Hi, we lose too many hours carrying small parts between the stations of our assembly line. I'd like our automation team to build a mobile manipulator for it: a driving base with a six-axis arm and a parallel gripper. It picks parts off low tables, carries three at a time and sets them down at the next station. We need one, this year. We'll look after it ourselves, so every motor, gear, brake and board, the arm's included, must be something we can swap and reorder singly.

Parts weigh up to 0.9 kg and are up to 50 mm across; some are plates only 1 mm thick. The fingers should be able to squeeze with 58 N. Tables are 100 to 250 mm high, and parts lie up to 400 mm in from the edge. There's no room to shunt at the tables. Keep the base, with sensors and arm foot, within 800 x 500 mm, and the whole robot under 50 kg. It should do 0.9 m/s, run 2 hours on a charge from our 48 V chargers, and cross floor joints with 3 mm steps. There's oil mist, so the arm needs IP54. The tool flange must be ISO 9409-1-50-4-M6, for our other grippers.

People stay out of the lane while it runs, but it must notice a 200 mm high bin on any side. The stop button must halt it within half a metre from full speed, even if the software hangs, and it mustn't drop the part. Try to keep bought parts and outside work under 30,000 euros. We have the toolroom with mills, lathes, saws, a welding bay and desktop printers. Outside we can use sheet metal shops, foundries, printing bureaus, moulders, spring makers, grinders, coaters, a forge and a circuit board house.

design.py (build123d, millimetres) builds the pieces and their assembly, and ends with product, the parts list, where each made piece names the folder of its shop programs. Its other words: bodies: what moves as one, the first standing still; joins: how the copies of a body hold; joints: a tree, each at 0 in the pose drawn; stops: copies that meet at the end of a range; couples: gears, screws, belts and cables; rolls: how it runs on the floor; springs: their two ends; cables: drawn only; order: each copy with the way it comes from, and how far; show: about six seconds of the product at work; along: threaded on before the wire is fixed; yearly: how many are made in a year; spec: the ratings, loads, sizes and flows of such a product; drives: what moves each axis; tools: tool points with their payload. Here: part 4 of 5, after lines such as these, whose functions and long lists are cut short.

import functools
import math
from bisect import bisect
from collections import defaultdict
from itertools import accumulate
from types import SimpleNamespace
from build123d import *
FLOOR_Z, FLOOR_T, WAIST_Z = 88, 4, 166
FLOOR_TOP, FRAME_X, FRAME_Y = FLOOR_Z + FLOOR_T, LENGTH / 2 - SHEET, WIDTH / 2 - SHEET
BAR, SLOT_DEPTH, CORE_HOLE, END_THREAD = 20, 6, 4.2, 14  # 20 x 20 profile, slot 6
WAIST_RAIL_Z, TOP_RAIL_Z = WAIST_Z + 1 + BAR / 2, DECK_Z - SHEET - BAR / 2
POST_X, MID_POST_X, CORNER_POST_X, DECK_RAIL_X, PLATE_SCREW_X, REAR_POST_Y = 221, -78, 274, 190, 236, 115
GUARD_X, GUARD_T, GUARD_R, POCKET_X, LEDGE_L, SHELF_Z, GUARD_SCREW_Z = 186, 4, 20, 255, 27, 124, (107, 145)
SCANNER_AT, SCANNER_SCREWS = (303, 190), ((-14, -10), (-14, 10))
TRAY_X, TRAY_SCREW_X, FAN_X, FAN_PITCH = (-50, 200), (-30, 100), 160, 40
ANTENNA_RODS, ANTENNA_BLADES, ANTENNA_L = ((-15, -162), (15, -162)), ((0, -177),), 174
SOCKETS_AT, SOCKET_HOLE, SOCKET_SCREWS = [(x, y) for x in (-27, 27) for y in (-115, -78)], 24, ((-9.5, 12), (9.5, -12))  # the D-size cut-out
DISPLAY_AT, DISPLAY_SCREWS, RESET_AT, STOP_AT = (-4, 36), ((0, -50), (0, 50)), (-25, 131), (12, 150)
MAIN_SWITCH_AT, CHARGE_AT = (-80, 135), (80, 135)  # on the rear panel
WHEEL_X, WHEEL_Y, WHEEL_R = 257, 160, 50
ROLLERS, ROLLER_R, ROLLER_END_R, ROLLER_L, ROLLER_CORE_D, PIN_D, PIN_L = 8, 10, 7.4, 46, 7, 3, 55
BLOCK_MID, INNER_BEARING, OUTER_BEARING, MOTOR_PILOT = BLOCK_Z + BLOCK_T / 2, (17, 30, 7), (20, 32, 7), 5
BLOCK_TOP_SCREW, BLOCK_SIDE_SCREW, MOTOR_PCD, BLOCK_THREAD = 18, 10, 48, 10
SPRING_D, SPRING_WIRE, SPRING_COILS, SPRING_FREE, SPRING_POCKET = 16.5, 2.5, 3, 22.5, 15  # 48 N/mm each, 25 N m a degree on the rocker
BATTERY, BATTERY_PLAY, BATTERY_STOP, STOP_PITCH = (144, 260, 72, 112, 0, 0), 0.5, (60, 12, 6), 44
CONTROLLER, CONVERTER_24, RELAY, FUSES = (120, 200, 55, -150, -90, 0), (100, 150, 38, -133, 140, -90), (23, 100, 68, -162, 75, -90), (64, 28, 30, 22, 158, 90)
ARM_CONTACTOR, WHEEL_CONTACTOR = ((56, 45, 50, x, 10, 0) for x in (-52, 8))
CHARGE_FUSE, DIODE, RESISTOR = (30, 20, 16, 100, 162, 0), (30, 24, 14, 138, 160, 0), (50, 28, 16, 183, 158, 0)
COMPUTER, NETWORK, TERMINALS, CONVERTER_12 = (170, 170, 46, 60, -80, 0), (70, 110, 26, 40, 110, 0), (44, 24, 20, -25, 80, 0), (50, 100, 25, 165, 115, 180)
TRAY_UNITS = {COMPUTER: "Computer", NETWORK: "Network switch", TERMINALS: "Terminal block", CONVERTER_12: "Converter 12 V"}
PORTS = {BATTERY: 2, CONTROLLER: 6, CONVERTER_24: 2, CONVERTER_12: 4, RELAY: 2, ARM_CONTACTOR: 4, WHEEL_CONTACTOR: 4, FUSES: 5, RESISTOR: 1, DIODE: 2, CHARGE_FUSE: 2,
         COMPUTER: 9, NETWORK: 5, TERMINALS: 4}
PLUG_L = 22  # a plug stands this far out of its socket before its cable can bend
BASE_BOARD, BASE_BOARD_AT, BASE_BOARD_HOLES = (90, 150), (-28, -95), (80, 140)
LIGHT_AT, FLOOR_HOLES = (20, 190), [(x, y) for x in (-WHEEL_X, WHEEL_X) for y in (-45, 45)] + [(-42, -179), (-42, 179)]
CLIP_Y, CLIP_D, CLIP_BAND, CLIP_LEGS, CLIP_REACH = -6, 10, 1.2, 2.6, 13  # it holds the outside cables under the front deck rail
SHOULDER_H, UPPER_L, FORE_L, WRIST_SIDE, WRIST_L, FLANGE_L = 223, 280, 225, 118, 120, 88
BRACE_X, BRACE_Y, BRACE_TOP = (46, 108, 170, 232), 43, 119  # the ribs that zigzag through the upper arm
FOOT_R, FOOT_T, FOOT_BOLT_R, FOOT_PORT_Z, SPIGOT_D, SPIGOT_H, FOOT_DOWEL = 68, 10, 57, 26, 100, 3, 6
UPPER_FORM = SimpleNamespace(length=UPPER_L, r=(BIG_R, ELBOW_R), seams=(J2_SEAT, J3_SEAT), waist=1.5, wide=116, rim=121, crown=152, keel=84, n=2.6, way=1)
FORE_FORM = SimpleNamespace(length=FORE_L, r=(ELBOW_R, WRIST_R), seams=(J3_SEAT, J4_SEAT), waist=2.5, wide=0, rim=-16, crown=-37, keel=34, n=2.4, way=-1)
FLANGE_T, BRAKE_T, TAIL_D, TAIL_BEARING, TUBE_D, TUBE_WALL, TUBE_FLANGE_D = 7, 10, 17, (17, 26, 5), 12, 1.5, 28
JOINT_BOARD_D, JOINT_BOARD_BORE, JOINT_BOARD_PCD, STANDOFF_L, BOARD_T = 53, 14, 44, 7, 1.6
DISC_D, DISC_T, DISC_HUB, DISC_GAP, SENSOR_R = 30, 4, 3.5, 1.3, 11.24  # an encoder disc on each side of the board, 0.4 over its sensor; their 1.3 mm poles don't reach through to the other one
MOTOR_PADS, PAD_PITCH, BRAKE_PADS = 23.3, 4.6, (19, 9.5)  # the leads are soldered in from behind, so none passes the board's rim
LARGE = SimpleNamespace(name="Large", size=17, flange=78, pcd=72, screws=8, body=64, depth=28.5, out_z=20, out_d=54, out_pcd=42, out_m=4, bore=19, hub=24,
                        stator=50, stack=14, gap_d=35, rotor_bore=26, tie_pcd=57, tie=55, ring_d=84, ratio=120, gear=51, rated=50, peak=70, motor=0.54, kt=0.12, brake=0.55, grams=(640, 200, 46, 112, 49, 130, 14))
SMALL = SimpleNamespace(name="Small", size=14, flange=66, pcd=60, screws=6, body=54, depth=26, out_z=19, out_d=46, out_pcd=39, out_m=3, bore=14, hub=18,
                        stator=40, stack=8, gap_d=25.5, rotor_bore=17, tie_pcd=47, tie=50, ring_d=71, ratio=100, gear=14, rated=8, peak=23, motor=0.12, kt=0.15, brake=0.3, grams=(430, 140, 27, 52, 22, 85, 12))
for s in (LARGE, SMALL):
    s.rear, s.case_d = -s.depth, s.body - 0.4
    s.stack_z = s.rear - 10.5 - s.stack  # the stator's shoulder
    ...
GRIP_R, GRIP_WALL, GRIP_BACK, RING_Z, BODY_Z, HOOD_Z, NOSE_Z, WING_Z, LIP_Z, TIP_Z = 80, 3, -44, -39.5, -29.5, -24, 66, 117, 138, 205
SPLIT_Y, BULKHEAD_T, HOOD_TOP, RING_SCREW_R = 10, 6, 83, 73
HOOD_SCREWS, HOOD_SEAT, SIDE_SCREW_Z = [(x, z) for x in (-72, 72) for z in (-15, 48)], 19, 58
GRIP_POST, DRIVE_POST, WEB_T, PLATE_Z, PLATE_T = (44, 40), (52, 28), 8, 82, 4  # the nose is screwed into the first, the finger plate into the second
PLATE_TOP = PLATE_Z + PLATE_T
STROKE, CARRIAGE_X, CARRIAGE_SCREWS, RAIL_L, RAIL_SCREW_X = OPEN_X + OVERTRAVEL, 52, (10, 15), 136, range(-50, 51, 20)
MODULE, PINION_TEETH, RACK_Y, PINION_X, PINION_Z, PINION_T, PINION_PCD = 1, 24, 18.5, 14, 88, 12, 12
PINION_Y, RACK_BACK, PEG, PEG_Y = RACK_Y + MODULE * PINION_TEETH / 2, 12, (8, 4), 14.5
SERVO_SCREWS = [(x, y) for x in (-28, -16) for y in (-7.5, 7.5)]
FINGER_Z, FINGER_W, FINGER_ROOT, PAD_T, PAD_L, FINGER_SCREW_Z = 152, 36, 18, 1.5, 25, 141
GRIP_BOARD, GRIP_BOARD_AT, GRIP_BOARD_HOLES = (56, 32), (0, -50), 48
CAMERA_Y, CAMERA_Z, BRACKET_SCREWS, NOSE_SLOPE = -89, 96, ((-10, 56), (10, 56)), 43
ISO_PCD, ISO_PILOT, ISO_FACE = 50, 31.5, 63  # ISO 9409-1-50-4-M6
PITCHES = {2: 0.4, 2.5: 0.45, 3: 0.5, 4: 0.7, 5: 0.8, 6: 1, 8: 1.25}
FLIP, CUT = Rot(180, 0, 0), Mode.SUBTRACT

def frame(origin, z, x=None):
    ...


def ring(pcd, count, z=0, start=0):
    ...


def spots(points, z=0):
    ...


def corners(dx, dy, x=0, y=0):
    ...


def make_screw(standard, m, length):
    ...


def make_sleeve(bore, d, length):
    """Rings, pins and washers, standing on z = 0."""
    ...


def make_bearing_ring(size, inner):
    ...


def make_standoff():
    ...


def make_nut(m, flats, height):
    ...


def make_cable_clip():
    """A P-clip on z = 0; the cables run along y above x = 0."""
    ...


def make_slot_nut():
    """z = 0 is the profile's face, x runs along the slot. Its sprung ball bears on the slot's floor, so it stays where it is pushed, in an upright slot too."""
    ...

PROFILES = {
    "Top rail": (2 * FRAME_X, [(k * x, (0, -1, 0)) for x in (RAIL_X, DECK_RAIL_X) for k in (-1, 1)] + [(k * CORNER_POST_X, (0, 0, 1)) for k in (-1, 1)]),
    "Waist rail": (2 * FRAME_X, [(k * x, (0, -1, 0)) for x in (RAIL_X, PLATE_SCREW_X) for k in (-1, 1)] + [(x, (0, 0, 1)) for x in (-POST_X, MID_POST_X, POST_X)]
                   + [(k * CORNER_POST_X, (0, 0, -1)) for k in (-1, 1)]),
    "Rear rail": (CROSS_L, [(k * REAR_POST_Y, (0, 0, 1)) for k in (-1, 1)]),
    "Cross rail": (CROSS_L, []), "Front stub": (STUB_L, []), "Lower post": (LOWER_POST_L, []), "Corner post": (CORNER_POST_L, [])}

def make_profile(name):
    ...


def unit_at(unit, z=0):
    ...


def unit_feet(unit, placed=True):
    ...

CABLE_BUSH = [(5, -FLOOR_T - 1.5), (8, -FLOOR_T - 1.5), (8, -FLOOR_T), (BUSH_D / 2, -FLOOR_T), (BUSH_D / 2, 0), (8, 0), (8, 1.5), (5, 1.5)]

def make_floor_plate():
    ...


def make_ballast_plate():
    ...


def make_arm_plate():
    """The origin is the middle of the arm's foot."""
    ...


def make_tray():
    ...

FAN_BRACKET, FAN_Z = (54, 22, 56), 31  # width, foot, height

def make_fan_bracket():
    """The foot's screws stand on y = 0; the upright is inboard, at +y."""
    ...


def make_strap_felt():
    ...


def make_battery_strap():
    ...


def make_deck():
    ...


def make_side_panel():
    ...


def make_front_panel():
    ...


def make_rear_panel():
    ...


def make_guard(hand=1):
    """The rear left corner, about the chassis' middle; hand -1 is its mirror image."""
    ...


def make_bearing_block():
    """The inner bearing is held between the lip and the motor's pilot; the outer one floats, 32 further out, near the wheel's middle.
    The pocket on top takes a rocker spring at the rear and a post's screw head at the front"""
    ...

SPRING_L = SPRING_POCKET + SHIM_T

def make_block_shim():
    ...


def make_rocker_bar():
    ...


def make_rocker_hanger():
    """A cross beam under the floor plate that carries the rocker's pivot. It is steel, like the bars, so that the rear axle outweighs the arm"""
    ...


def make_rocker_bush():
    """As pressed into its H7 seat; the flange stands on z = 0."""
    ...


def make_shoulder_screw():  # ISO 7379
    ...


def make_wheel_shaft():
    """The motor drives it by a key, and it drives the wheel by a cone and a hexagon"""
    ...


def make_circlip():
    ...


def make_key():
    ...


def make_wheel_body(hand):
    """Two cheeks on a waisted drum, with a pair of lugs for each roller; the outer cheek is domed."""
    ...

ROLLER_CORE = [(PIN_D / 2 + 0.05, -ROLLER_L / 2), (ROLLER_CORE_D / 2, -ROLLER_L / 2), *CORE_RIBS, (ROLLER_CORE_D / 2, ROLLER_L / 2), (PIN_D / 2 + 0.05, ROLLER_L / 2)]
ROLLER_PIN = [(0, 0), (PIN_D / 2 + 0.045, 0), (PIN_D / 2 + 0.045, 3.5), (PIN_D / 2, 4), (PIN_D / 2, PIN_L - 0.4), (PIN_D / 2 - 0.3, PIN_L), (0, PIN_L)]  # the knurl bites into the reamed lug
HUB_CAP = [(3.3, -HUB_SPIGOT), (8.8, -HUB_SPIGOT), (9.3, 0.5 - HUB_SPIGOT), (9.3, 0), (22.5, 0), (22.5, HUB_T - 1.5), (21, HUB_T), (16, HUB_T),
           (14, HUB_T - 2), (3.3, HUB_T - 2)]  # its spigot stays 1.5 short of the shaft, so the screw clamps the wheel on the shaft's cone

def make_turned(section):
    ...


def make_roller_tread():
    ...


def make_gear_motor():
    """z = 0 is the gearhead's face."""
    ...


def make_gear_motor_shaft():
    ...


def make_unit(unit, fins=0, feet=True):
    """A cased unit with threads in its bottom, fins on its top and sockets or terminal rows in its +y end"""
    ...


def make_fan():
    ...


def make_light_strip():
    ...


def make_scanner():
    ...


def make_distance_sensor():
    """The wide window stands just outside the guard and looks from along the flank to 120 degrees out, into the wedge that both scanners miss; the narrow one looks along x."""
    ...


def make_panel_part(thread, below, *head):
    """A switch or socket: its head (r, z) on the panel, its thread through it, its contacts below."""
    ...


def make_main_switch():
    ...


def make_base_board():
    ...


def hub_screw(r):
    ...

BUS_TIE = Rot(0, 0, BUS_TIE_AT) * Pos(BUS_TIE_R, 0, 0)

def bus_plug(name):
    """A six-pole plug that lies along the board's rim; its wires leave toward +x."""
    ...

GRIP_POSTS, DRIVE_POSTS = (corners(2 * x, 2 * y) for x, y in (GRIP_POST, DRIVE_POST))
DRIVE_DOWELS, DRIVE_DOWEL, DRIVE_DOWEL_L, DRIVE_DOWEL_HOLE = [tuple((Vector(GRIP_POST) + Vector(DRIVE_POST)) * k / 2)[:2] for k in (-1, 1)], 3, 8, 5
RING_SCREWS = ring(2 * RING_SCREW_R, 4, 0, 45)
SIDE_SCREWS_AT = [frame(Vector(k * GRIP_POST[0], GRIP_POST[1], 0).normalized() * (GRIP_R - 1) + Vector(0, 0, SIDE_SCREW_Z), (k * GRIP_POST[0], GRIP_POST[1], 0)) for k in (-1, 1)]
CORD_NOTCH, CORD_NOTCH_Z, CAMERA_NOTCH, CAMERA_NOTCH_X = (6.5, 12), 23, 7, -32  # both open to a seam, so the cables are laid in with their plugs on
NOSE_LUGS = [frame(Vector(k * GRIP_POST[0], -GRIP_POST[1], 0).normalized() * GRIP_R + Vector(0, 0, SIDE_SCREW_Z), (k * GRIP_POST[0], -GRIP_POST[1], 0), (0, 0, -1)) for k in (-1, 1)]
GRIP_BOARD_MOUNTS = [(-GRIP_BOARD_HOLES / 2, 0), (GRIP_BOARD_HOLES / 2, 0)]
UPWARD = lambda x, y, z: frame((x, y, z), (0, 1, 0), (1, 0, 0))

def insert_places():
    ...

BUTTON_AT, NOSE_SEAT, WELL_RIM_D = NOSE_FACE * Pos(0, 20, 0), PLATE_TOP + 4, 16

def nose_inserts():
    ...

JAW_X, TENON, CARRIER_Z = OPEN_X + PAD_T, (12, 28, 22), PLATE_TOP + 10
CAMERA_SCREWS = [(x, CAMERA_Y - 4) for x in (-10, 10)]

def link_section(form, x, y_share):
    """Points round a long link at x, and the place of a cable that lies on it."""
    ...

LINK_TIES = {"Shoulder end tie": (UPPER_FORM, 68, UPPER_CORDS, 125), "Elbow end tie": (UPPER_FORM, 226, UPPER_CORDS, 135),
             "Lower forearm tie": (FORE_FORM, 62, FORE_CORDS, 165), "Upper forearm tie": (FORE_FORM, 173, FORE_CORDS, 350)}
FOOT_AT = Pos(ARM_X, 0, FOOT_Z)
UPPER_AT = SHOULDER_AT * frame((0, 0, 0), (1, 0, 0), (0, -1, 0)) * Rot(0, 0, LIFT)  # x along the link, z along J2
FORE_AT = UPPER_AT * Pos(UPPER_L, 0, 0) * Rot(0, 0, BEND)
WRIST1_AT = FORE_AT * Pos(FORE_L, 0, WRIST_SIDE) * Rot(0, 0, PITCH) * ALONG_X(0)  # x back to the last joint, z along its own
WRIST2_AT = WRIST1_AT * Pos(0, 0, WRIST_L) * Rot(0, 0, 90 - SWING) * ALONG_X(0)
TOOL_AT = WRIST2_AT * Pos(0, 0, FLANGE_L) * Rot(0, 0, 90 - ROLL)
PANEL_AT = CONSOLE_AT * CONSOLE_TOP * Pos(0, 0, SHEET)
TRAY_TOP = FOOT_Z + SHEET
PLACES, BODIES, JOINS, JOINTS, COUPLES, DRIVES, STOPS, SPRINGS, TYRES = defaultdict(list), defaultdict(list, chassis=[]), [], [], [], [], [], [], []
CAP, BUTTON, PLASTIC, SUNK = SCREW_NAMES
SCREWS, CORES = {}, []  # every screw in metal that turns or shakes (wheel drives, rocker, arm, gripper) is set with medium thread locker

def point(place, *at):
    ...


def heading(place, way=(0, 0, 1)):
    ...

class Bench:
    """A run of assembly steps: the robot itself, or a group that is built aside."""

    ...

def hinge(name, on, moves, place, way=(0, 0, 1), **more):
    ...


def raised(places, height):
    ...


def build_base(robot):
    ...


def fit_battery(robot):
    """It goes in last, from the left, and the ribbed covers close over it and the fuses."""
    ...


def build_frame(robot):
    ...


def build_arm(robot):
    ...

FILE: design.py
def build_gripper(robot):
    shell, works, back, eye, tool = Bench("gripper shell"), Bench("finger drive"), Bench("back ring"), Bench("camera"), lambda places: [TOOL_AT * p for p in places]
    body = shell.put("Gripper body", "gripper", TOOL_AT)
    shell.put("Insert", "gripper", tool(insert_places()), travel=20, to=body, by="press")  # knurled and melted in
    shell.put("Light ring", "gripper", TOOL_AT, (0, 0, -1))
    cap = back.put("Back ring", "gripper", TOOL_AT)
    back.put("LED ring", "gripper", TOOL_AT * Pos(0, 0, RING_Z), to=cap)
    shell.mount(back, heading(TOOL_AT, (0, 0, -1)), 40)
    shell.screws(PLASTIC, 2.9, 22, "gripper", tool(Pos(0, 0, GRIP_BACK) * p * FLIP for p in RING_SCREWS))
    shell.put("Gripper board", "gripper", TOOL_AT * Pos(*GRIP_BOARD_AT, BULKHEAD_T + 6), travel=100)
    shell.screws(PLASTIC, 2.9, 9.5, "gripper", tool(Pos(*GRIP_BOARD_AT) * p for p in spots(GRIP_BOARD_MOUNTS, BULKHEAD_T + 6 + BOARD_T)), 100)
    robot.mount(shell, heading(TOOL_AT), 80)
    robot.put("Washer M6", "gripper", tool(ring(ISO_PCD, 4, BULKHEAD_T, 45)), travel=100)
    robot.screws(CAP, 6, 16, "gripper", tool(ring(ISO_PCD, 4, BULKHEAD_T + 1.6, 45)), 100)
    plate = works.put("Finger plate", "gripper", TOOL_AT * Pos(0, 0, PLATE_Z))
    works.put("Plate dowel", "gripper", tool(spots(DRIVE_DOWELS, PLATE_TOP - DRIVE_DOWEL_L)), (0, 0, -1), 20, plate, "press")
    hands = [(name, TOOL_AT * Rot(0, 0, a)) for name, a in (("far", 0), ("near", 180))]
    works.step([works.copy("Finger rail", "gripper", TOOL_AT * Pos(0, 0, PLATE_TOP))] + [works.copy("Finger carriage", f"{name} finger", at * Pos(CARRIAGE_X, 0, PLATE_TOP)) for name, at in hands],
               heading(TOOL_AT), 30)
    works.screws(CAP, 3, 6, "gripper", tool(spots([(x, 0) for x in RAIL_SCREW_X if abs(x) < STROKE], PLATE_TOP + 3)))
    works.screws(CAP, 3, 6, "gripper", tool(spots([(x, 0) for x in RAIL_SCREW_X if abs(x) > STROKE], PLATE_TOP + 3)))
    works.steps[-1]["aside"] = {f"Finger carriage-{k}": heading(at, (-STROKE, 0, 0)) for k, (_, at) in enumerate(hands, 1)}
    for name, at in hands:
        finger, pinion, axle = f"{name} finger", f"{name} pinion", at * Pos(PINION_X, PINION_Y, PLATE_Z)
        servo = works.unit([("Finger servo", "gripper"), ("Finger servo horn", pinion)], axle, (0, 0, -1))
        works.screws(BUTTON, 2.5, 8, "gripper", [axle * p for p in spots(SERVO_SCREWS, PLATE_T)])
        wheel = works.put("Pinion", pinion, axle * Pos(0, 0, PINION_Z - PLATE_Z))
        works.screws(CAP, 2.5, 16, pinion, [axle * p for p in ring(PINION_PCD, 4, PINION_Z - PLATE_Z + PINION_T)])
        carrier = works.put("Finger carrier", finger, at)
        works.screws(CAP, 3, 6, finger, [at * p for p in spots(corners(*CARRIAGE_SCREWS, CARRIAGE_X), CARRIER_Z + 3.5)], 80)
        tip = works.put("Finger", finger, at * Pos(JAW_X, 0, FINGER_Z))
        works.screws(PLASTIC, 2.9, 13, finger, [at * UPWARD(JAW_X + 9, 17.5, FINGER_SCREW_Z)])
        works.put("Finger pad", finger, at * frame((JAW_X, 0, TIP_Z - PAD_L / 2), (-1, 0, 0), (0, 0, 1)), travel=20, to=tip)
        feed = math.pi * MODULE * PINION_TEETH / 360
        hinge(pinion, "gripper", pinion, axle, (0, 0, -1), range=[0, STROKE / feed])
        JOINTS.append({"name": finger, "type": "slide", "on": "gripper", "moves": finger, "at": point(at, CARRIAGE_X, 0, PLATE_TOP + 4), "axis": heading(at, (-1, 0, 0)), "range": [0, STROKE]})
        COUPLES.append({"follows": finger, "drive": pinion, "ratio": feed, "between": [carrier, wheel]})
        STOPS.extend({"joint": finger, "at": end, "between": [carrier, plate]} for end in (0, STROKE))
        DRIVES.append({"joint": pinion, "by": servo, "rated": 0.4, "peak": 0.87, "speed": 270, "brake": False})  # its highest current limit: 58 N with a fifth lost to friction; a gauge sets it, since the carriage should bear no more
    robot.mount(works, heading(TOOL_AT), 60)
    robot.screws(CAP, 3, 8, "gripper", tool(spots(DRIVE_POSTS, PLATE_TOP)))
    robot.put("Gripper hood", "gripper", TOOL_AT, (0, 1, 0), 90)
    robot.screws(CAP, 3, 14, "gripper", tool(UPWARD(x, HOOD_SEAT, z) for x, z in HOOD_SCREWS))
    robot.put("Hood washer", "gripper", tool(SIDE_SCREWS_AT))
    robot.screws(BUTTON, 3, 20, "gripper", tool(raised(SIDE_SCREWS_AT, 0.8)))
    snout = Bench("gripper nose")
    nose = snout.put("Gripper nose", "gripper", TOOL_AT)
    snout.put("Insert", "gripper", tool(nose_inserts()), travel=20, to=nose, by="press")
    robot.mount(snout, heading(TOOL_AT), 150)
    robot.screws(CAP, 3, 8, "gripper", tool(NOSE_LUGS))
    robot.screws(CAP, 3, 12, "gripper", tool(spots(GRIP_POSTS, NOSE_SEAT)))
    robot.put("Teach button", "gripper", TOOL_AT * BUTTON_AT, to=nose)
    eye.put("Camera bracket", "gripper", TOOL_AT)
    eye.put("Depth camera", "gripper", TOOL_AT * Pos(0, 0, CAMERA_Z))
    eye.screws(BUTTON, 3, 8, "gripper", tool(p * FLIP for p in spots(CAMERA_SCREWS, CAMERA_Z - 4)))
    robot.mount(eye, heading(TOOL_AT, (0, -1, 0)), 40)
    robot.screws(BUTTON, 3, 8, "gripper", tool(UPWARD(x, -GRIP_R - 4, z) * FLIP for x, z in BRACKET_SCREWS))


def build_robot():
    robot = Bench()
    for build in (build_base, build_frame, fit_battery, build_arm, build_gripper):
        build(robot)
    return robot.steps


ORDER = build_robot()


def copies(piece, shape=None):
    shape = shape or make_screw(*SCREWS[piece])
    return [place * shape for place in PLACES[piece]]


# ================================================================ the product
def made(folder, material, finish):
    return {"folder": folder, "material": material, "finish": finish}


def bought(name, material, finish, grams, *threads):
    return {"bought": name, "material": material, "finish": finish, "grams": grams, **({"threads": [t for group in threads for t in group]} if threads else {})}


def thread(places, d, depth, male=False, pitch=None):
    return [{"male": male, "d": d, "pitch": pitch or PITCHES[d], "from": point(p, 0, 0, 0), "to": point(p, 0, 0, -depth)} for p in places]


def under(points):
    return [p * FLIP for p in spots(points)]


def cased(name, finish, grams, unit):
    return bought(name, "aluminium", finish, grams, thread(under(unit_feet(unit, False)), 4, 7))


def core_pieces(s):
    reducer = f"strain wave reducer, high-torque hollow unit {s.size} with narrow flange, {s.ratio} to 1, {s.gear} N m mean torque, crossed roller output bearing"
    motor = f"frameless torque motor {s.stator} x {s.stack}, 48 V, {s.motor} N m, wound for {s.kt} N m/A, with sleeved leads"
    brake, size, folder = f"slim hollow spring-applied brake {s.brake} N m, 48 V 4 W, hub bored for two flats", s.name, s.name.lower()
    return {
        f"{size} reducer housing": bought(reducer, "alloy steel", "grey steel", s.grams[0], thread([p * FLIP for p in ring(s.tie_pcd, 3, s.rear)], 3, 11)),
        f"{size} reducer output": bought(reducer, "bearing steel", "bright steel", s.grams[1], thread(ring(s.out_pcd, s.screws, s.out_z), s.out_m, 8)),
        f"{size} reducer input": bought(reducer, "alloy steel", "bright steel", s.grams[2]),
        f"{size} motor stator": bought(motor, "laminated silicon steel", "copper", s.grams[3]),
        f"{size} motor rotor": bought(motor, "steel ring with neodymium magnets", "nickel", s.grams[4]),
        f"{size} brake": bought(brake, "mild steel S235", "zinc steel", s.grams[5], thread([p * FLIP for p in ring(JOINT_BOARD_PCD, 3, s.brake_z, 60)], 3, 5)),
        f"{size} brake disc": bought(brake, "steel hub, disc with linings", "blackened steel", s.grams[6]),
        f"{size} motor case": made(f"{folder}_motor_case", ALU, "aluminium"),
        f"{size} rotor shaft": made(f"{folder}_rotor_shaft", "steel C45", "blackened steel"),
        f"{size} cable tube": made(f"{folder}_cable_tube", ALU, "aluminium"),
        f"{size} seal ring": made(f"{folder}_seal_ring", "foam", "black foam"),
        f"{size} wear ring": made(f"{folder}_wear_ring", "acetal (POM)", "grey plastic")}


ALU, SHEET_ALU, EXTRUDED, CAST_ALU, STEEL = "aluminium 6061-T6", "aluminium 5052-H32", "aluminium 6063-T6", "aluminium A356", "mild steel S235"
BLACK, WHITE, BLUE, PRINTED = "#1b1c1e paint", "#ecebe6 paint", "#8fb0d9 paint", "#17181a plastic"
WHEEL_MOTOR = "planetary gear motor 42 mm, 24 V 80 W, 190 rpm, 3 N m, with square flange, keyed 10 mm shaft and 3.3 V encoder"
SERVO, RAIL = "bus servo 12 V, 1.4 N m stall, with magnetic encoder and current limit", "profile rail miniature 9, 136 long, with two carriages"
PIECES = {
    **{name: made(name.lower().replace(" ", "_"), EXTRUDED, "aluminium") for name in PROFILES},
    **{name: made(name.lower().replace(" ", "_").replace("-", "_"), material, finish) for material, finish, names in (
        (ALU, "aluminium", ("Floor plate", "Arm plate", "Bearing block", "Block shim", "Battery stop", "Hub cap", "Tube flange", "Tool flange", "Finger plate")),
        (SHEET_ALU, "aluminium", ("Tray", "Fan bracket", "Battery strap")),
        (SHEET_ALU, BLACK, ("Deck", "Side panel", "Front panel", "Rear panel", "Antenna plate", "Socket plate", "Display plate", "Stop plate")),
        (ALU, WHITE, ("Foot",)),
        (CAST_ALU, WHITE, ("Shoulder", "Upper arm", "Forearm", "First wrist", "Second wrist")),
        ("PA12", BLUE, ("Shoulder cover", "Upper arm cover", "Forearm cover", "First wrist cover", "Second wrist cover")),
        ("PA12", PRINTED, ("Plain corner guard", "Mirrored corner guard", "Ribbed cover", "Gripper body", "Gripper hood", "Gripper nose", "Finger carrier", "Pinion", "Camera bracket")),
        ("PETG", PRINTED, ("Holder half", "Holder pan", "Left console half", "Right console half", "Back ring")),
        ("rubber NBR", "#5a5e60 plastic", ("Pan liner",)),
        ("PETG", "#e6e6e0 plastic", ("Light ring",)),
        ("PA12", "#c4172a plastic", ("Finger",)),
        ("PA12", "#7d7f7e plastic", ("Right-hand wheel body", "Left-hand wheel body")),
        ("steel C45", "blackened steel", ("Wheel shaft",)),
        (STEEL, "blackened steel", ("Rocker bar", "Rocker hanger", "Ballast plate")),
        ("spring steel", "zinc steel", ("Rocker spring",)),
        ("brass C360", "brass", ("Roller core",)),
        ("TPU", "#a9aba6 plastic", ("Roller tread",)),
        ("rubber NBR", "black rubber", ("Finger pad", "Holder fin")),
        ("FR4", "green", ("Joint board", "Base board", "Gripper board"))) for name in names},
    **core_pieces(LARGE), **core_pieces(SMALL),
    **{name: {"bought": f"{standard} {'M' * (standard != PLASTIC)}{m}x{length}", **({"finish": "stainless steel"} if standard in (BUTTON, PLASTIC) else {})} for name, (standard, m, length) in SCREWS.items()},
    **{f"{use} bearing {part} ring": {"bought": f"BEARING {number}"} for use, number in (("Wheel", 6903), ("Snout", 6804), ("Rotor", 6803)) for part in ("inner", "outer")},
    "Shaft circlip": bought("shaft circlip DIN 471 17 x 1, groove 16.2 x 1.1", "spring steel", "blackened spring steel", 0.83),
    "Parallel key": bought("parallel key DIN6885 A 3 x 3 x 16, steel C45", "steel C45", "bright steel", 1.08),
    "Set screw": {"bought": "ISO4026 M2x4"}, "Insert": {"bought": "INSERT M3x5"},
    "Nut M3": {"bought": "ISO4032 M3"}, "Lock nut M6": {"bought": "ISO4035 M6"}, "Washer M4": {"bought": "ISO7089 M4"},
    "Roller pin": bought(f"knurled pin {PIN_D} x {PIN_L}, knurl at one end", "hardened steel", "bright steel", 3),
    "Output dowel": {"bought": "ISO2338 3x10"}, "Tool dowel": {"bought": "ISO2338 6x12"}, "Foot dowel": {"bought": "ISO2338 6x16"}, "Plate dowel": {"bought": "ISO2338 3x8"},
    "Washer M6": bought("large washer M6, 6.4 x 18 x 1.6", "stainless steel", "stainless steel", 2.8),
    "Hood washer": bought("large washer M3, 3.2 x 9 x 0.8", "stainless steel", "stainless steel", 0.3),
    "Slot nut": bought("T-slot nut with spring ball for profile, slot 6, M4", "steel", "zinc steel", 3.2, thread([Pos(0, 0, -0.2)], 4, 5)),
    "Standoff": bought("hexagon standoff M3 x 7, male and female", "brass", "nickel", 1.3, thread([Pos()], 3, 4, True), thread([Pos(0, 0, STANDOFF_L)], 3, 5.5)),
    "Cable bush": {**bought("rubber grommet for a 12 mm hole, 12 x 10, 4 mm panel", "rubber", "black rubber", 0.7), "flexible": True},
    "Port sleeve": bought("ribbed push-in cable sleeve for a 12 mm hole", "rubber", "black rubber", 1.4),
    "Edge bush": bought("edge protection bush for a 9 mm bore", "PA6", "white plastic", 0.1),
    "Tube bearing": {**bought("slit clip bearing 12 x 14, for a 1.6 mm panel", "PA6", "grey plastic", 0.2), "flexible": True},
    "Cable clip": {**bought("nylon P-clip 10 mm, 10 wide, M4, black", "PA6", "black plastic", 0.85), "flexible": True},
    "Strap felt": bought("self-adhesive felt strip 25 x 4", "felt", "grey felt", 2),
    "Rocker bush": bought("flanged plain bush 8 x 10 x 9.5, flange 15, plastic", "filled PA6 with solid lubricant", "dark grey plastic", 0.5),
    "Shoulder screw": bought("shoulder screw 8 x 12, M6, ISO 7379, 12.9", "alloy steel", "blackened steel", 12, thread([Pos()], 6, 11, True)),
    "Wheel gear motor": bought(WHEEL_MOTOR, "steel", "blackened steel", 710, thread(ring(MOTOR_PCD, 4, 0, 45), 3, 7)),
    "Wheel gear motor shaft": bought(WHEEL_MOTOR, "steel", "bright steel", 23),
    **{f"{name} encoder ring": bought(f"absolute nonius encoder disc {DISC_D} mm, 32 and 31 pole pairs, on a steel hub for {bore} mm", "steel", "dark grey paint", 9,
                                      thread([hub_screw(bore / 2 + DISC_HUB)], 2, DISC_HUB)) for name, bore in (("Motor", TAIL_D), ("Output", TUBE_D))},
    **{f"{link} gasket": bought("formed-in-place gasket, bead of silicone foam", "silicone foam", "#d8d8d2 plastic", grams)
       for link, grams in (("Shoulder", 0.9), ("Upper arm", 2), ("Forearm", 1.7), ("First wrist", 0.7), ("Second wrist", 0.7))},
    "Bus tie": bought("cable tie 2.5 x 100", "PA6", "black plastic", 0.2),
    "Battery": bought("lithium battery pack 48 V 12 Ah with pull handle, charge socket, protection board, thermistor and 30 A fuse", "plastic", "blue plastic", 4800),
    "Arm controller": cased("robot arm controller, 30 to 60 V DC, 250 W peak, with separate logic and motor supplies, stop inputs and brake chopper", "grey paint", 1300, CONTROLLER),
    "Converter 24 V": cased("two-way DC converter 48 V to 24 V, 400 W, current limited", "aluminium", 720, CONVERTER_24),
    "Converter 12 V": cased("DC converter 48 V to 12 V, 120 W, current limited", "aluminium", 220, CONVERTER_12),
    "Safety relay": cased("safety relay 24 V, two channels, manual reset, two instant and two 0.3 s delayed contacts, with screw feet", "yellow plastic", 180, RELAY),
    "Contactor": cased("DC contactor, two NO poles and one NC pole 30 A, 24 V coil", "black plastic", 320, ARM_CONTACTOR),
    "Fuse block": cased("fuse block with return bar and blade fuses 15 A, 7.5 A, 5 A and 2 A, 58 V", "black plastic", 60, FUSES),
    "Brake resistor": cased("power resistor 2.7 ohm 50 W in an aluminium case", "aluminium", 40, RESISTOR),
    "Charge diode": cased("blocking diode module 100 V 10 A", "black plastic", 20, DIODE),
    "Charge fuse": cased("fuse holder with screw feet and a 7.5 A blade fuse, 58 V", "black plastic", 15, CHARGE_FUSE),
    "Terminal block": cased("spring terminal block, 4 x 4 poles, with a 5 A fuse", "grey plastic", 25, TERMINALS),
    "Computer": cased("fanless computer 12 V 60 W with wireless cards", "dark grey paint", 1400, COMPUTER),
    "Network switch": cased("Ethernet switch, 5 ports, 12 V 3 W", "dark blue paint", 240, NETWORK),
    "Fan": bought("fan 50 x 10, 24 V 1 W", "plastic", "black plastic", 20, thread(spots(corners(FAN_PITCH, FAN_PITCH), 10), 3, 10)),
    "Light strip": bought("self-adhesive colour LED strip 24 V 4 W, 300 long", "plastic", "#2038ff plastic", 10),
    "Laser scanner": bought("2D laser scanner, 270 degrees, 24 V 4 W", "plastic", "#222426 plastic", 130, thread(under(SCANNER_SCREWS), 3, 6)),
    "Distance sensor": bought("time-of-flight distance sensor 24 V 1 W, with a 120 degree window and a narrow one, 2 m, nearest echo as 0 to 3 V, in a corner case", "plastic", "#33363a plastic", 45, thread(under(SCANNER_SCREWS), 3, 5.5)),
    "Antenna socket": bought("antenna bulkhead socket with lead", "brass", "gold", 4, thread([Pos()], 6, 10, True, 0.75)),
    "Antenna nut": bought("nut of an antenna bulkhead socket", "brass", "gold", 0.5, thread([Pos(0, 0, 2)], 6, 2, pitch=0.75)),
    "Rod antenna": bought("rod antenna 2.4 and 5 GHz", "plastic", "black plastic", 20, thread([FLIP], 6, 7, pitch=0.75)),
    "Blade antenna": bought("blade antenna 2.4 and 5 GHz", "plastic", "black plastic", 28, thread([FLIP], 6, 7, pitch=0.75)),
    "Panel socket": bought("panel feed-through socket for USB or Ethernet", "zinc", "#3a3c3e paint", 22),
    "Display": bought("status display 3.5 inch, USB, 5 V 1 W", "glass", "#a9c4e4 plastic", 45, thread(spots(DISPLAY_SCREWS), 3, 6)),
    "Stop button": bought("low mushroom stop switch for a 22.3 hole, latching, two forced NC contacts 24 V 3 A", "plastic", "#d01c2c plastic", 60, thread([Pos()], 22, 10, True, 1.5)),
    "Reset button": bought("panel push button 12 mm, 1 NO, 24 V 2 A", "stainless steel", "stainless steel", 10, thread([Pos()], 12, 10, True, 1)),
    "Main switch": bought("rotary battery switch 22 mm, 48 V 40 A", "plastic", "black plastic", 70, thread([Pos()], 22, 10, True, 1.5)),
    "Charge socket": bought("circular charge socket 16 mm, 4 poles, 10 A", "brass", "nickel", 14, thread([Pos()], 16, 10, True, 1)),
    **{f"Panel nut M{d}": bought(f"panel nut M{d} x {pitch}", "brass", "nickel", d / 4, thread([Pos(0, 0, 4)], d, 4, pitch=pitch)) for d, pitch in ((12, 1), (16, 1), (22, 1.5))},
    "Finger rail": bought(RAIL, "stainless steel", "bright steel", 50),
    "Finger carriage": bought(RAIL, "stainless steel", "bright steel", 16, thread(spots(corners(*CARRIAGE_SCREWS), 10), 3, 3)),
    "Finger servo": bought(SERVO, "plastic", "black plastic", 52, thread(spots(SERVO_SCREWS), 2.5, 6)),
    "Finger servo horn": bought(SERVO, "aluminium", "aluminium", 4, thread(ring(PINION_PCD, 4, PINION_Z - PLATE_Z), 2.5, 4.5)),
    "LED ring": bought("colour LED ring 132 mm, 5 V 3 W", "FR4", "white plastic", 12),
    "Teach button": bought("push button 7 mm with square cap, 1 NO", "plastic", "#d8323c plastic", 2),
    "Depth camera": bought("depth camera 42 x 42 x 23, USB, 5 V 2 W", "aluminium", "#2b2c2e paint", 60, thread(under(CAMERA_SCREWS), 3, 5)),
    **{name: bought("cable tie 4 x 370" if name in LINK_TIES else "cable tie 3.2 x 370", "PA6", "black plastic", 2) for name in (*LINK_TIES, "Column tie", "Elbow tie", "Wrist tie")},
    "Loop tie": bought("cable tie 3.2 x 100", "PA6", "black plastic", 0.4),
}

# ================================================================ cables
# Each cable carries its own return; switch, fuses and contactor lie in the plus core.
# 48 V: battery (30 A fuse and protection board), main switch, fuse block. From there 15 A to the 24 V converter, 5 A to the 12 V converter, 7.5 A through the
#   arm contactor's first pole to the arm controller's motor supply, and 2 A to its logic and, through the contactor's second pole, to the arm's stop line.
# Charging, 5 A: socket, blocking diode, 7.5 A fuse and the battery's own charge socket, ahead of the main switch. The robot charges switched off, and the
#   socket's pins are dead. The charger's plug bridges two more poles, which lock the wheel bridges.
# 48 V arm bus, 2 A in use; the controller holds it to 6 A: foot, and through each cable tube from joint board to joint board, as two 0.5 mm2 wires, the stop line
#   and a CAN pair on 8 A contacts, which are latched into their plugs after threading; the last board's free plug takes the terminator. Each board drives its motor
#   (4.5 A rated, 6.2 A at peak; 34 V of back EMF at full speed) and its brake by soldered leads, and reads both encoder discs itself.
# 24 V, 16 A: converter to base board. The four wheel bridges are fed through the wheel contactor. Each has a shunt and a 10 A fuse; the board holds
#   a wheel to 7 A and all four to 14 A, and what they brake flows back to the battery. The wheel encoders take 3.3 V.
#   The fused 3 A branch feeds scanners, distance sensors, lights, fans and safety relay.
# 12 V, 10 A: converter to computer and network switch, and through the terminal block's 5 A fuse into the black outside cable, to the gripper board:
#   both servos, and 5 V for the light ring. CAN runs from the base board through that block, where the computer joins, to the gripper board.
# 5 V by USB from the computer: display, console sockets and, by the blue outside cable, the camera.
# Stop: both contacts of the stop button and the reset button go to the safety relay. At once it drops the wheel contactor, the gate that enables the wheel bridges
#   and the arm controller's stop input. That contactor's NC pole lays the brake resistor across the bridges, whose diodes let the wheel motors drive 6.6 A into it:
#   2.5 m/s2 from 1 m/s, without software. The arm controller keeps its logic and chopper, and ramps the arm down. After 0.3 s the arm contactor drops, and with it the
#   motor supply and the stop line, which alone feeds the six brake coils (0.5 A) and lets the gate drivers work: no motor can feed it, so the brakes fall in
#   whatever the software does. The fingers stay powered, so the part isn't dropped.
CABLES, BLACK_CORD, BLUE_CORD, RED_CORD, ORANGE_CORD, GREY_CORD = [], "black rubber", "#1c3f9e plastic", "#b8261c plastic", "#f08018 plastic", "grey plastic"


def on(body, place, *points):
    return [(body, (place * Pos(*p)).position) for p in points]


def chassis(*points):
    return on("chassis", Pos(), *points)


def laid(stops, radius):
    """Straight from stop to stop, with a bend at each."""
    ways = [(b - a).normalized() for (_, a), (_, b) in zip(stops, stops[1:])]
    runs = [(b - a).length / (1 if k in (0, len(ways) - 1) else 2) - 0.3 for k, ((_, a), (_, b)) in enumerate(zip(stops, stops[1:]))]
    through = [(*stops[0], ways[0])]
    for k, (body, p) in enumerate(stops[1:-1]):
        lead = min(radius * math.tan(math.radians(ways[k].get_angle(ways[k + 1]) / 2)), *runs[k:k + 2])
        through += [(body, p - ways[k] * lead, ways[k]), (body, p + ways[k + 1] * lead, ways[k + 1])] if lead > 0.5 else [(body, p, ways[k])]
    return through + [(*stops[-1], ways[-1])]


def slack(before, stops, after):
    """A free loop through the stops, between two laid runs."""
    points = [before[-1][1], *(p for _, p in stops), after[0][1]]
    return before + [(body, p, ((p - a).normalized() + (b - p).normalized()).normalized()) for a, (body, p), b in zip(points, stops, points[2:])] + after


def cord(d, finish, through):
    CABLES.append({"d": d, "finish": finish, "through": [[body, [round(v, 2) for v in p], [round(v, 3) for v in way]] for body, p, way in through]})


def wire(d, finish, *stops):
    cord(d, finish, laid([stop for run in stops for stop in run], 3.5 * d))


def bundle(count, d, through):
    """The runs of wires that lie against each other along a way."""
    side, runs = through[0][2].cross(Vector(1, 2, 3)).normalized() * 0.52 * d / math.sin(math.pi / count), [[] for _ in range(count)]
    for (_, _, before), (body, p, way) in zip(through[:1] + through, through):
        if (normal := before.cross(way)).length > 1e-6:
            side = side.rotate(Axis((0, 0, 0), normal), before.get_angle(way))
        for k, run in enumerate(runs):
            run.append((body, p + side.rotate(Axis((0, 0, 0), way), 360 * k / count), way))
    return runs


def socket(unit, k, lead, rise=None, row=0):
    """Out of a unit's socket, with its plug if it takes one, and up to the height rise; row: how far a terminal lies above the middle."""
    (length, width, height), floor = unit[:3], TRAY_TOP if unit in TRAY_UNITS else FLOOR_TOP
    x, y, z = (length - 6) * ((k + 0.5) / PORTS[unit] - 0.5), width / 2, floor + 0.4 * height + row
    if unit in (BATTERY, CONTROLLER, CONVERTER_24, COMPUTER, NETWORK):
        wire(8.5, BLACK_CORD, on("chassis", unit_at(unit), (x, y - 3, z), (x, y + PLUG_L, z)))
    return on("chassis", unit_at(unit), (x, y - 3, z), (x, y + lead, z), *[(x, y + lead, rise)] * bool(rise))


def base_plug(name, rise):
    x, y = BASE_BOARD_AT[0] + BASE_PLUGS[name][0], BASE_BOARD_AT[1] + BASE_PLUGS[name][1]
    return chassis((x, y, FLOOR_TOP + STANDOFF_L + BOARD_T + BASE_PLUGS[name][2]), (x, y, rise))


BASE_PLUGS = {"24 V": (-27.5, 62, 11), "contactor": (-7.5, 62, 11), "scanner -1": (11, 68, 7), "scanner 1": (22, 68, 7), "fan -1": (11, 58, 7), "fan 1": (22, 58, 7), "relay": (34.5, 58, 7),
              "brake": (29, 46, 11), "charge": (18.5, 44, 6), "sensor -1": (-28, -69, 6), "sensor 1": (-17, -69, 6), "light -1": (-4, -69, 7), "light 1": (10, -69, 7), "CAN": (23.5, -69, 5),
              **{f"motor {i} {j}": (39 * i, 27 * j - 5, 11) for i in (-1, 1) for j in (-1, 1)}, **{f"encoder {i} {j}": (40 * i, 27 * j - 22, 6) for i in (-1, 1) for j in (-1, 1)}}

def wire_chassis():
    computer, network, terminal, fuse, controller, relay, arm_pole, wheel_pole = (
        functools.partial(socket, unit) for unit in (COMPUTER, NETWORK, TERMINALS, FUSES, CONTROLLER, RELAY, ARM_CONTACTOR, WHEEL_CONTACTOR))
    console = lambda x, y, depth: on("chassis", PANEL_AT, (x, y, -depth), (x, y, -depth - 16))
    (switch_y, switch_z), (charge_y, charge_z) = MAIN_SWITCH_AT, CHARGE_AT
    wire(6, RED_CORD, socket(BATTERY, 1, 44), chassis((198, 174, 121), (198, switch_y + 5, switch_z), (FRAME_X - 43, switch_y + 5, switch_z)))
    wire(6, RED_CORD, chassis((FRAME_X - 43, switch_y - 5, switch_z), (206, switch_y - 5, 150), (206, 138, 154)), fuse(0, 36, 154)[::-1])
    # charging
    wire(4, RED_CORD, chassis((FRAME_X - 16, charge_y + 2, charge_z), (250, charge_y + 2, charge_z), (204, 192, charge_z - 3)), socket(DIODE, 1, 28, charge_z - 5)[::-1])
    wire(4, RED_CORD, socket(DIODE, 0, 28), socket(CHARGE_FUSE, 1, 28)[::-1])
    wire(4, RED_CORD, socket(CHARGE_FUSE, 0, 25, 130), socket(BATTERY, 0, 31)[::-1])
    wire(2, GREY_CORD, chassis((FRAME_X - 16, charge_y - 3, charge_z), (230, charge_y - 3, charge_z), (214, 20, 168), (30, 20, 168)), base_plug("charge", 168)[::-1])
    # the arm
    wire(4, RED_CORD, fuse(1, 24, 138), chassis((-64, 146, 138)), arm_pole(0, 34, 138, -2.5)[::-1])
    wire(4, RED_CORD, arm_pole(0, 26, 150, 2.5), controller(5, 40, 150)[::-1])
    wire(3, RED_CORD, fuse(2, 30, 144, -2), chassis((-52, 150, 144)), arm_pole(1, 30, 144, -2.5)[::-1])
    wire(3, ORANGE_CORD, arm_pole(1, 22, 156, 2.5), controller(4, 36, 156)[::-1])
    wire(3, RED_CORD, fuse(2, 22, 164, 2), chassis((-100, 130, 164)), controller(3, 40, 164)[::-1])
    # the wheels
    wire(5, RED_CORD, fuse(3, 14), socket(CONVERTER_24, 0, 28)[::-1])
    wire(5, RED_CORD, socket(CONVERTER_24, 1, 40, 162), base_plug("24 V", 162)[::-1])
    wire(5, RED_CORD, base_plug("contactor", 156), wheel_pole(1, 30, 156)[::-1])
    wire(4, RED_CORD, base_plug("brake", 162), wheel_pole(2, 32, 162, -2.5)[::-1])
    wire(4, RED_CORD, wheel_pole(2, 24, 146, 2.5), chassis((32, 84, 146), (32, 188, 146), (150, 188, 146)), socket(RESISTOR, 0, 34, 146)[::-1])
    # the stop circuit
    wire(3, GREY_CORD, relay(0, 22, 170, 3.3), chassis((-125, 92, 170)), controller(2, 40, 170)[::-1])
    wire(3, GREY_CORD, relay(0, 26, 150), chassis((-45, 84, 150)), arm_pole(3, 26, 150)[::-1])
    wire(3, GREY_CORD, relay(0, 60, row=-3.3), chassis((0, 100, 112), (26.75, 90, 112)), wheel_pole(3, 30)[::-1])
    wire(3, GREY_CORD, relay(1, 30, 182, -3.3), chassis((-60, -10, 182), (-36, -30, 171), (-10, -48, 171)), base_plug("relay", 171)[::-1])
    for (x, y), depth, z, lead, row in ((STOP_AT, 48, 178, 22, 3.3), (RESET_AT, 22, 182, 26, 0)):
        wire(3, GREY_CORD, console(x, y, depth), chassis((215 + x / 2, y, z), (-40, y, z)), relay(1, lead, z, row)[::-1])
    # the tray
    wire(3, RED_CORD, fuse(4, 22, 171), chassis((60, 181, 171), (116, 100, 171), (116, 64, 171), (116, 24, 169), (159.5, 24, 169)), socket(CONVERTER_12, 2, 41)[::-1])
    wire(4, RED_CORD, socket(CONVERTER_12, 3, 36, 250), computer(1, 38, 250)[::-1])
    wire(3, RED_CORD, socket(CONVERTER_12, 0, 34, 222), chassis((178, 170, 222)), network(3, 34, 222)[::-1])
    wire(3, RED_CORD, socket(CONVERTER_12, 1, 34, 226), chassis((150, 70, 226)), terminal(1, 34, 226)[::-1])
    wire(3, GREY_CORD, base_plug("CAN", 160), chassis((-62, -150, 172), (-62, 90, 218)), terminal(2, 24, 218)[::-1])
    wire(3, GREY_CORD, computer(2, 34, 232), terminal(3, 24, 232)[::-1])
    wire(5, ORANGE_CORD, computer(3, 40, 242), network(2, 40, 242)[::-1])
    wire(3, BLACK_CORD, console(*DISPLAY_AT, 10), chassis((232, 48, 216), (160, 48, 216)), computer(8, 43)[::-1])
    for k, (x, y) in enumerate(SOCKETS_AT):
        wire(3, BLACK_CORD, console(x, y, 24), chassis((235 + x, y, 243 - 4 * k), (160, y, 243 - 4 * k), (160, 39, 243 - 4 * k)), computer(4 + k, 34, 243 - 4 * k)[::-1])
    for k, (x, y) in enumerate(ANTENNA_RODS + ANTENNA_BLADES):
        wire(1.8, BLACK_CORD, console(x, y, 12), chassis((238 + x, -140 - 3 * k, 240), (130, -140 - 3 * k, 240), (115, -140 - 3 * k, TRAY_TOP + COMPUTER[2] - 2)))
    for i in (-1, 1):
        for j in (-1, 1):
            for name, d, r, y, z in (("motor", 4, 20, 47, 173 + j), ("encoder", 3, 17, 42, 178 + j)):
                x, lane = i * WHEEL_X, 22 * j + y / 2
                wire(d, BLACK_CORD, on("rocker" if i > 0 else "chassis", Pos(x, 0, WHEEL_R), (0, j * (y - 27), r), (0, j * y, 26)), chassis((x, j * y, 110), (i * 212, lane, z - 10 * (i < 0))),
                     chassis((i * 150, lane, z - 10 * (i < 0))), base_plug(f"{name} {i} {j}", z - 10 * (i < 0))[::-1])
        corner = lambda end, side, x: chassis((end * x, side * (SCANNER_AT[1] - 19), SHELF_Z + 8), (end * (x - 8), side * 145, SHELF_Z + 8), (end * 218, side * 142, 160))
        wire(3, BLACK_CORD, corner(i, i, 288), chassis((i * 200, i * 142, 175)), base_plug(f"scanner {i}", 175)[::-1])
        wire(3, BLACK_CORD, corner(i, -i, 300), chassis((i * 200, -i * 146, 181)), base_plug(f"sensor {i}", 181)[::-1])
        wire(2, BLACK_CORD, chassis((FAN_X + 25, i * 200, TRAY_TOP + FAN_Z), (FAN_X + 36, i * 200, TRAY_TOP + FAN_Z), (197, i * 150, 208), (197, 20 * i, 208), (174, 12 * i, 208), (174, 8 * i, 183), *[(130, 14, 183), (-6, -10, 183)] * (i > 0)),
             base_plug(f"fan {i}", 183)[::-1])
        hole = FLOOR_HOLES[4 + (i > 0)]
        wire(2, BLACK_CORD, chassis((hole[0] + 34, i * (LIGHT_AT[1] - 2), FLOOR_Z - 1), (hole[0] + 16, hole[1], FLOOR_Z - 8), (*hole, FLOOR_Z - 8), (*hole, 150), *[(-22, 0.5 * hole[1], 150)] * (i > 0)),
             base_plug(f"light {i}", 150)[::-1])
    wire(4, ORANGE_CORD, corner(1, 1, 284), chassis((212, 178, 200), (120, 182, 200), (95, 205, 200)), network(4, 40)[::-1])
    wire(4, ORANGE_CORD, corner(-1, -1, 284), chassis((-212, -120, 200), (-100, 205, 200)), network(0, 40)[::-1])
    # the controller's network cable loops up through the recess
    cord(5, ORANGE_CORD, slack(laid(controller(1, 40, 160), 16), on("chassis", FOOT_AT, (110, 20, 15), (73, 20, 52), (67, 29, 76), (80, 42, 67), (110, 70, 40)),
                               laid(chassis((-80, 192, 234)) + network(1, 40, 234)[::-1], 16)))


def wire_joints():
    """Behind each board the bus sweeps from its plug through a tie and round into the tube, in bends of more than three diameters."""
    for body, at, s in CORES:
        board, rim, winding = at * s.board_at, s.tie_pcd / 2, s.board_z - s.stack_z + 3.5
        leads = bundle(3, 1.2, laid(on(body, board, (s.stator / 2 - 5, 0, winding), (rim, 0, winding), (rim, 0, -STANDOFF_L - 1)), 4.4))
        for k, run in enumerate(sorted(leads, key=lambda run: (board.inverse() * Pos(run[-1][1])).position.Y), -1):
            cord(1.2, RED_CORD, run + [(*on(body, board, (MOTOR_PADS, k * PAD_PITCH, 0))[0], run[-1][2])])
        for x in (BRAKE_PADS[0], BRAKE_PADS[0] + 3.6):
            wire(1, BLACK_CORD, on(body, board, (x, BRAKE_PADS[1], -STANDOFF_L), (x, BRAKE_PADS[1], 0)))
    top = lambda k, place, *points: on(CORES[k][0], CORES[k][1] * CORES[k][2].board_at * Pos(0, 0, BOARD_T) * place, *points)
    plug = lambda k, name, lead: top(k, bus_plug(name), (-6, 0, 3.5), (9.5 + lead, 0, 3.5))
    tail = lambda k: plug(k, "tube", 3.5) + top(k, Pos(), (3, 21.7, 3.7)) + top(k, BUS_TIE, (0, 4, 1.7), (0, -3.5, 1.7)) + top(k, Pos(), (19.5, 5, 6.5), (14, -3, 9), (0, 0, 9))
    front = lambda k, body, reach: on(body, CORES[k][1], (0, 0, CORES[k][2].out_z + reach))
    jacket = on("chassis", FOOT_AT, (100, 0, FOOT_PORT_Z), (30, 0, FOOT_PORT_Z))
    wire(5.8, BLACK_CORD, socket(CONTROLLER, 0, 43, 170), jacket)
    for stops in (tail(0) + on("chassis", FOOT_AT, (0, 0, FOOT_PORT_Z)) + jacket[1:],
                  plug(0, "link", 7) + plug(1, "link", 9)[::-1],
                  tail(1) + front(1, "upper arm", 46) + on("upper arm", UPPER_AT, (UPPER_L - 56, 0, BRACE_TOP + 7)) + plug(2, "link", 16)[::-1],
                  tail(2) + front(2, "forearm", 28) + on("forearm", FORE_AT, (FORE_L - 56, 0, -6)) + plug(3, "link", 16)[::-1],
                  tail(3) + front(3, "first wrist", 11) + plug(4, "link", 13.5)[::-1],
                  tail(4) + front(4, "second wrist", 11) + plug(5, "link", 13.5)[::-1]):
        for finish, run in zip((RED_CORD, BLACK_CORD, ORANGE_CORD, GREY_CORD), bundle(4, 1.5, laid(stops, 5.8))):
            cord(1.5, finish, run)


def wire_gripper():
    tool = lambda *points: on("gripper", TOOL_AT, *points)
    plug = lambda x, y, rise: tool(*((GRIP_BOARD_AT[0] + x, GRIP_BOARD_AT[1] + y, BULKHEAD_T + 6 + BOARD_T + z) for z in (7, rise)))
    for k, (x, y) in ((1, (-4.8, 10.5)), (-1, (-15, 8.8))):
        wire(2.5, BLACK_CORD, plug(x, y, 20), tool((k * PINION_X - 10 * k, k * PINION_Y, 34), (k * PINION_X - 10 * k, k * PINION_Y, PLATE_Z - 35)))
    wire(2, GREY_CORD, plug(-4.5, 2, 16), tool((54, -20, 28), (54, 0, 16), (54, 0, -20), (64.5, 0, RING_Z + 2)))
    wire(1.6, GREY_CORD, plug(16.5, -6.5, 24), tool((28, 10, 38), (20, 56, 40), (0, 58, 66)), on("gripper", TOOL_AT * BUTTON_AT, (0, 0, -9)))
    notch_y, camera_z = SPLIT_Y - CORD_NOTCH[0] / 2, NOSE_Z - CAMERA_NOTCH / 2
    # They come in at the side, where the sixth joint can't sweep them against the wrist.
    side = lambda k, z: ((-GRIP_R - 18 + 5.5 * k, -22, GRIP_BACK + 6), (-GRIP_R - 24 + 5.5 * k, notch_y, CORD_NOTCH_Z + z))
    ends = (tool(*side(0, 2.6), (CAMERA_NOTCH_X, notch_y, CORD_NOTCH_Z + 2.6), (CAMERA_NOTCH_X, -40, camera_z), (CAMERA_NOTCH_X, -96, camera_z), (-44, CAMERA_Y, CAMERA_Z + 11), (-21, CAMERA_Y, CAMERA_Z + 11)),
            tool(*side(1, -3), (-39, notch_y, CORD_NOTCH_Z - 3), (-28, -32, 38)) + plug(-15.8, -11.5, 24)[::-1])
    clipped = lambda y: chassis(*((x - DECK_RAIL_X, CLIP_Y + y, TOP_RAIL_Z - (BAR + CLIP_D) / 2 - CLIP_BAND) for x in (34, -8)))
    starts = (socket(COMPUTER, 0, 44) + chassis((-90, 49, 222)) + clipped(2), socket(TERMINALS, 0, 28) + chassis((-85, 120, 205), (-110, 10, 226)) + clipped(-2.5))
    # The blue and the black cable outside: a loop at the foot, tied along both long links, a loop at the elbow and one at the wrist.
    foot_loops = (((77, -2, 58), (45, -41, 84), (15, -55, 100), (-4, -60, 119), (-14, -65, 133), (-39, -82, 138), (-64, -104, 136), (-61, -117, 132), (-41, -110, 132), (-13, -86, 135), (8, -69, 140), (37, -56, 142)),
                  ((92, -24, 52), (66, -44, 50), (21, -53, 71), (2, -58, 99), (-13, -61, 130), (-31, -71, 158), (-39, -78, 178), (-28, -82, 183), (-13, -77, 160), (4, -70, 135), (31, -61, 130)))
    lifts = (((-40, -69, 79), (-7, -75, 99), (34, -56, 128)), ((-56, -76, 76), (-18, -82, 96), (30, -61, 121)))
    elbows = (((272, -51, 134), (316, -65, 125), (356, -58, 110), (369, -35, 90), (352, -12, 70), (335, 4, 52)), ((275, -57, 126), (333, -83, 118), (374, -82, 105), (383, -58, 88), (358, -18, 64), (336, 0, 48)))
    wrist_loop, runs = ((-8, -129, 5), (-9, -138, 46), (2, -135, 93), (-6, -59, -104), (-27, -59, -76), (-34, -52, -40)), []
    for k, (d, finish) in enumerate(((6, BLUE_CORD), (5, BLACK_CORD))):

        def tied(body, at, form):
            (_, x0, cords, _), (_, x1, _, _) = (tie for tie in LINK_TIES.values() if tie[0] is form)
            return on(body, at, *((x, *tuple(link_section(form, x, cords)[1][k])[:2]) for x in (x0 - 3, x0 + 12, (x0 + x1) / 2, x1 - 12, x1 + 3)))

        loops = (on("chassis", FOOT_AT, *foot_loops[k][:2 + k]) + on("shoulder", FOOT_AT, *foot_loops[k][2 + k:]) + on("upper arm", UPPER_AT, *lifts[k]) + tied("upper arm", UPPER_AT, UPPER_FORM)
                 + on("upper arm", UPPER_AT, *elbows[k]) + on("forearm", FORE_AT, (36, -51 + k, 16 - 9 * k)) + tied("forearm", FORE_AT, FORE_FORM)
                 + on("forearm", FORE_AT * Pos(5 * k, 0, -5 * k), (207, -49, 6), (231, -80, 59), (237, -103, 99))
                 + on("first wrist", WRIST1_AT * Pos(4.5 * k, 3.5 * k, 0), *wrist_loop[:3])
                 + on("second wrist", WRIST2_AT * Pos(4 * k, -3.5 * k, 3 * k), *wrist_loop[3:]) + tool((-74 + 5 * k, -13 - k, -88)))
        runs.append(slack(laid(starts[k], 3.5 * d), loops, laid(ends[k], 3.5 * d)))
        cord(d, finish, runs[k])
    near = lambda run, place, *p: min(range(len(run)), key=lambda i: (run[i][1] - (place * Pos(*p)).position).length)
    for d, finish, first, count in ((11, BLUE_CORD, 0, 2), (10, BLACK_CORD, 7, 3)):  # the blue cable's coupling and its taped length
        start = near(runs[0], FOOT_AT, *foot_loops[0][first])
        cord(d, finish, runs[0][start:start + count])
    bench = Bench()
    grip = bench.copy("Loop tie", "gripper", TOOL_AT * frame((6.5 - GRIP_R, notch_y, CORD_NOTCH_Z), (1, 0, 0), (0, -1, 0)))  # larger than the notch: it takes the pull off the plugs
    ORDER.append({"put": [grip], "in_place": "tied"})
    for place, p in ((FOOT_AT, (6, -70, 137)), (UPPER_AT, elbows[0][-1]), (WRIST1_AT, wrist_loop[0]), (WRIST2_AT, wrist_loop[3])):
        (body, a, way), (_, b, _) = (run[near(run, place, *p)] for run in runs)
        ORDER.append({"put": [bench.copy("Loop tie", body, frame((a + b) / 2, way, way.cross(Vector(0, 0, 1))))], "in_place": "tied"})


wire_chassis()
wire_joints()
wire_gripper()

arm_pose = lambda *angles: dict(zip(("J1", "J2", "J3", "J4", "J5", "J6"), angles))
fingers = lambda degrees: {"far pinion": degrees, "near pinion": degrees}
SHOW = [{"move": {"roll": 300, **arm_pose(-77, 60, -45, -44, 23, 2)}, "seconds": 1.3}, {"move": arm_pose(-77, 97, -59, -95, 23, 2), "seconds": 0.7}, {"move": fingers(150), "seconds": 0.6},
        {"move": arm_pose(-77, 50, -30, -19, 23, 2), "seconds": 0.7}, {"move": {"J1": 103}, "seconds": 1.4}, {"move": arm_pose(103, 58, -39, -36, 23, 2), "seconds": 0.4},
        {"move": fingers(0), "seconds": 0.6}, {"move": arm_pose(0, 0, 0, 0, 0, 0), "seconds": 1}]


def from_the_root(body="chassis"):
    return [j for joint in JOINTS if joint["on"] == body for j in (joint, *from_the_root(joint["moves"]))]


TREE = from_the_root()

if __name__ == "__main__":
    assembly = Compound(children=[
        *copies("Floor plate", make_floor_plate()),  # Floor plate
        *copies("Cable bush", make_turned(CABLE_BUSH)),  # Cable bush
        *copies("Lower post", make_profile("Lower post")),  # Lower post
        *copies("Slot nut", make_slot_nut()),  # Slot nut
        *copies("Arm controller", make_unit(CONTROLLER, 12)),  # Arm controller
        *copies("Converter 24 V", make_unit(CONVERTER_24, 12)),  # Converter 24 V
        *copies("Safety relay", make_unit(RELAY)),  # Safety relay
        *copies("Contactor", make_unit(ARM_CONTACTOR)),  # Contactor
        *copies("Fuse block", make_unit(FUSES)),  # Fuse block
        *copies("Brake resistor", make_unit(RESISTOR, 6)),  # Brake resistor
        *copies("Charge diode", make_unit(DIODE)),  # Charge diode
        *copies("Charge fuse", make_unit(CHARGE_FUSE)),  # Charge fuse
        *copies("Light strip", make_light_strip()),  # Light strip
        *copies("Block shim", make_block_shim()),  # Block shim
        *copies("Bearing block", make_bearing_block()),  # Bearing block
        *copies("Wheel bearing outer ring", make_bearing_ring(INNER_BEARING, False)),  # Wheel bearing outer ring
        *copies("Wheel bearing inner ring", make_bearing_ring(INNER_BEARING, True)),  # Wheel bearing inner ring
        *copies("Wheel shaft", make_wheel_shaft()),  # Wheel shaft
        *copies("Snout bearing outer ring", make_bearing_ring(OUTER_BEARING, False)),  # Snout bearing outer ring
        *copies("Snout bearing inner ring", make_bearing_ring(OUTER_BEARING, True)),  # Snout bearing inner ring
        *copies("Shaft circlip", make_circlip()),  # Shaft circlip
        *copies("Wheel gear motor", make_gear_motor()),  # Wheel gear motor
        *copies("Wheel gear motor shaft", make_gear_motor_shaft()),  # Wheel gear motor shaft
        *copies("Parallel key", make_key()),  # Parallel key
        *copies("Right-hand wheel body", make_wheel_body(1)),  # Right-hand wheel body
        *copies("Roller core", make_turned(ROLLER_CORE)),  # Roller core
        *copies("Roller tread", make_roller_tread()),  # Roller tread
        *copies("Roller pin", make_turned(ROLLER_PIN)),  # Roller pin
        *copies("Hub cap", make_turned(HUB_CAP)),  # Hub cap
        *copies("Washer M6", make_sleeve(6.4, 18, 1.6)),  # Washer M6
        *copies("Left-hand wheel body", make_wheel_body(-1)),  # Left-hand wheel body
        *copies("Rocker bar", make_rocker_bar()),  # Rocker bar
        *copies("Rocker hanger", make_rocker_hanger()),  # Rocker hanger
        *copies("Rocker bush", make_rocker_bush()),  # Rocker bush
        *copies("Shoulder screw", make_shoulder_screw()),  # Shoulder screw
        *copies("Lock nut M6", make_nut(6, 10, 3)),  # Lock nut M6
        *copies("Rocker spring", make_sleeve(SPRING_D - 2 * SPRING_WIRE, SPRING_D, SPRING_L)),  # Rocker spring
        *copies("Ballast plate", make_ballast_plate()),  # Ballast plate
        *copies("Battery strap", make_battery_strap()),  # Battery strap
        *copies("Strap felt", make_strap_felt()),  # Strap felt
        *copies("Standoff", make_standoff()),  # Standoff
        *copies("Base board", make_base_board()),  # Base board
        *copies("Plain corner guard", make_guard(1)),  # Plain corner guard
        *copies("Distance sensor", make_distance_sensor()),  # Distance sensor
        *copies("Mirrored corner guard", make_guard(-1)),  # Mirrored corner guard
        *copies("Laser scanner", make_scanner()),  # Laser scanner
        *copies("Waist rail", make_profile("Waist rail")),  # Waist rail
        *copies("Arm plate", make_arm_plate()),  # Arm plate
        *copies("Foot dowel", make_sleeve(0, FOOT_DOWEL, 16)),  # Foot dowel
        *copies("Rear rail", make_profile("Rear rail")),  # Rear rail
        *copies("Cross rail", make_profile("Cross rail")),  # Cross rail
        *copies("Corner post", make_profile("Corner post")),  # Corner post
        *copies("Tray", make_tray()),  # Tray
        *copies("Computer", make_unit(COMPUTER, 18)),  # Computer
        *copies("Network switch", make_unit(NETWORK)),  # Network switch
        *copies("Terminal block", make_unit(TERMINALS)),  # Terminal block
        *copies("Converter 12 V", make_unit(CONVERTER_12, 6)),  # Converter 12 V
        *copies("Fan bracket", make_fan_bracket()),  # Fan bracket
        *copies("Fan", make_fan()),  # Fan
        *copies("Top rail", make_profile("Top rail")),  # Top rail
        *copies("Cable clip", make_cable_clip()),  # Cable clip
        *copies("Washer M4", make_sleeve(4.3, 9, 0.8)),  # Washer M4
        *copies("Front stub", make_profile("Front stub")),  # Front stub
        *copies("Front panel", make_front_panel()),  # Front panel
        *copies("Rear panel", make_rear_panel()),  # Rear panel
        *copies("Main switch", make_main_switch()),  # Main switch
        *copies("Panel nut M22", make_nut(22, 27, 4)),  # Panel nut M22
        *copies("Charge socket", make_panel_part(16, 18, (9.5, 0), (9.5, 2), (8, 2), (8, 8))),  # Charge socket
        *copies("Panel nut M16", make_nut(16, 21, 4)),  # Panel nut M16
        *copies("Side panel", make_side_panel()),  # Side panel
        *copies("Deck", make_deck()),  # Deck
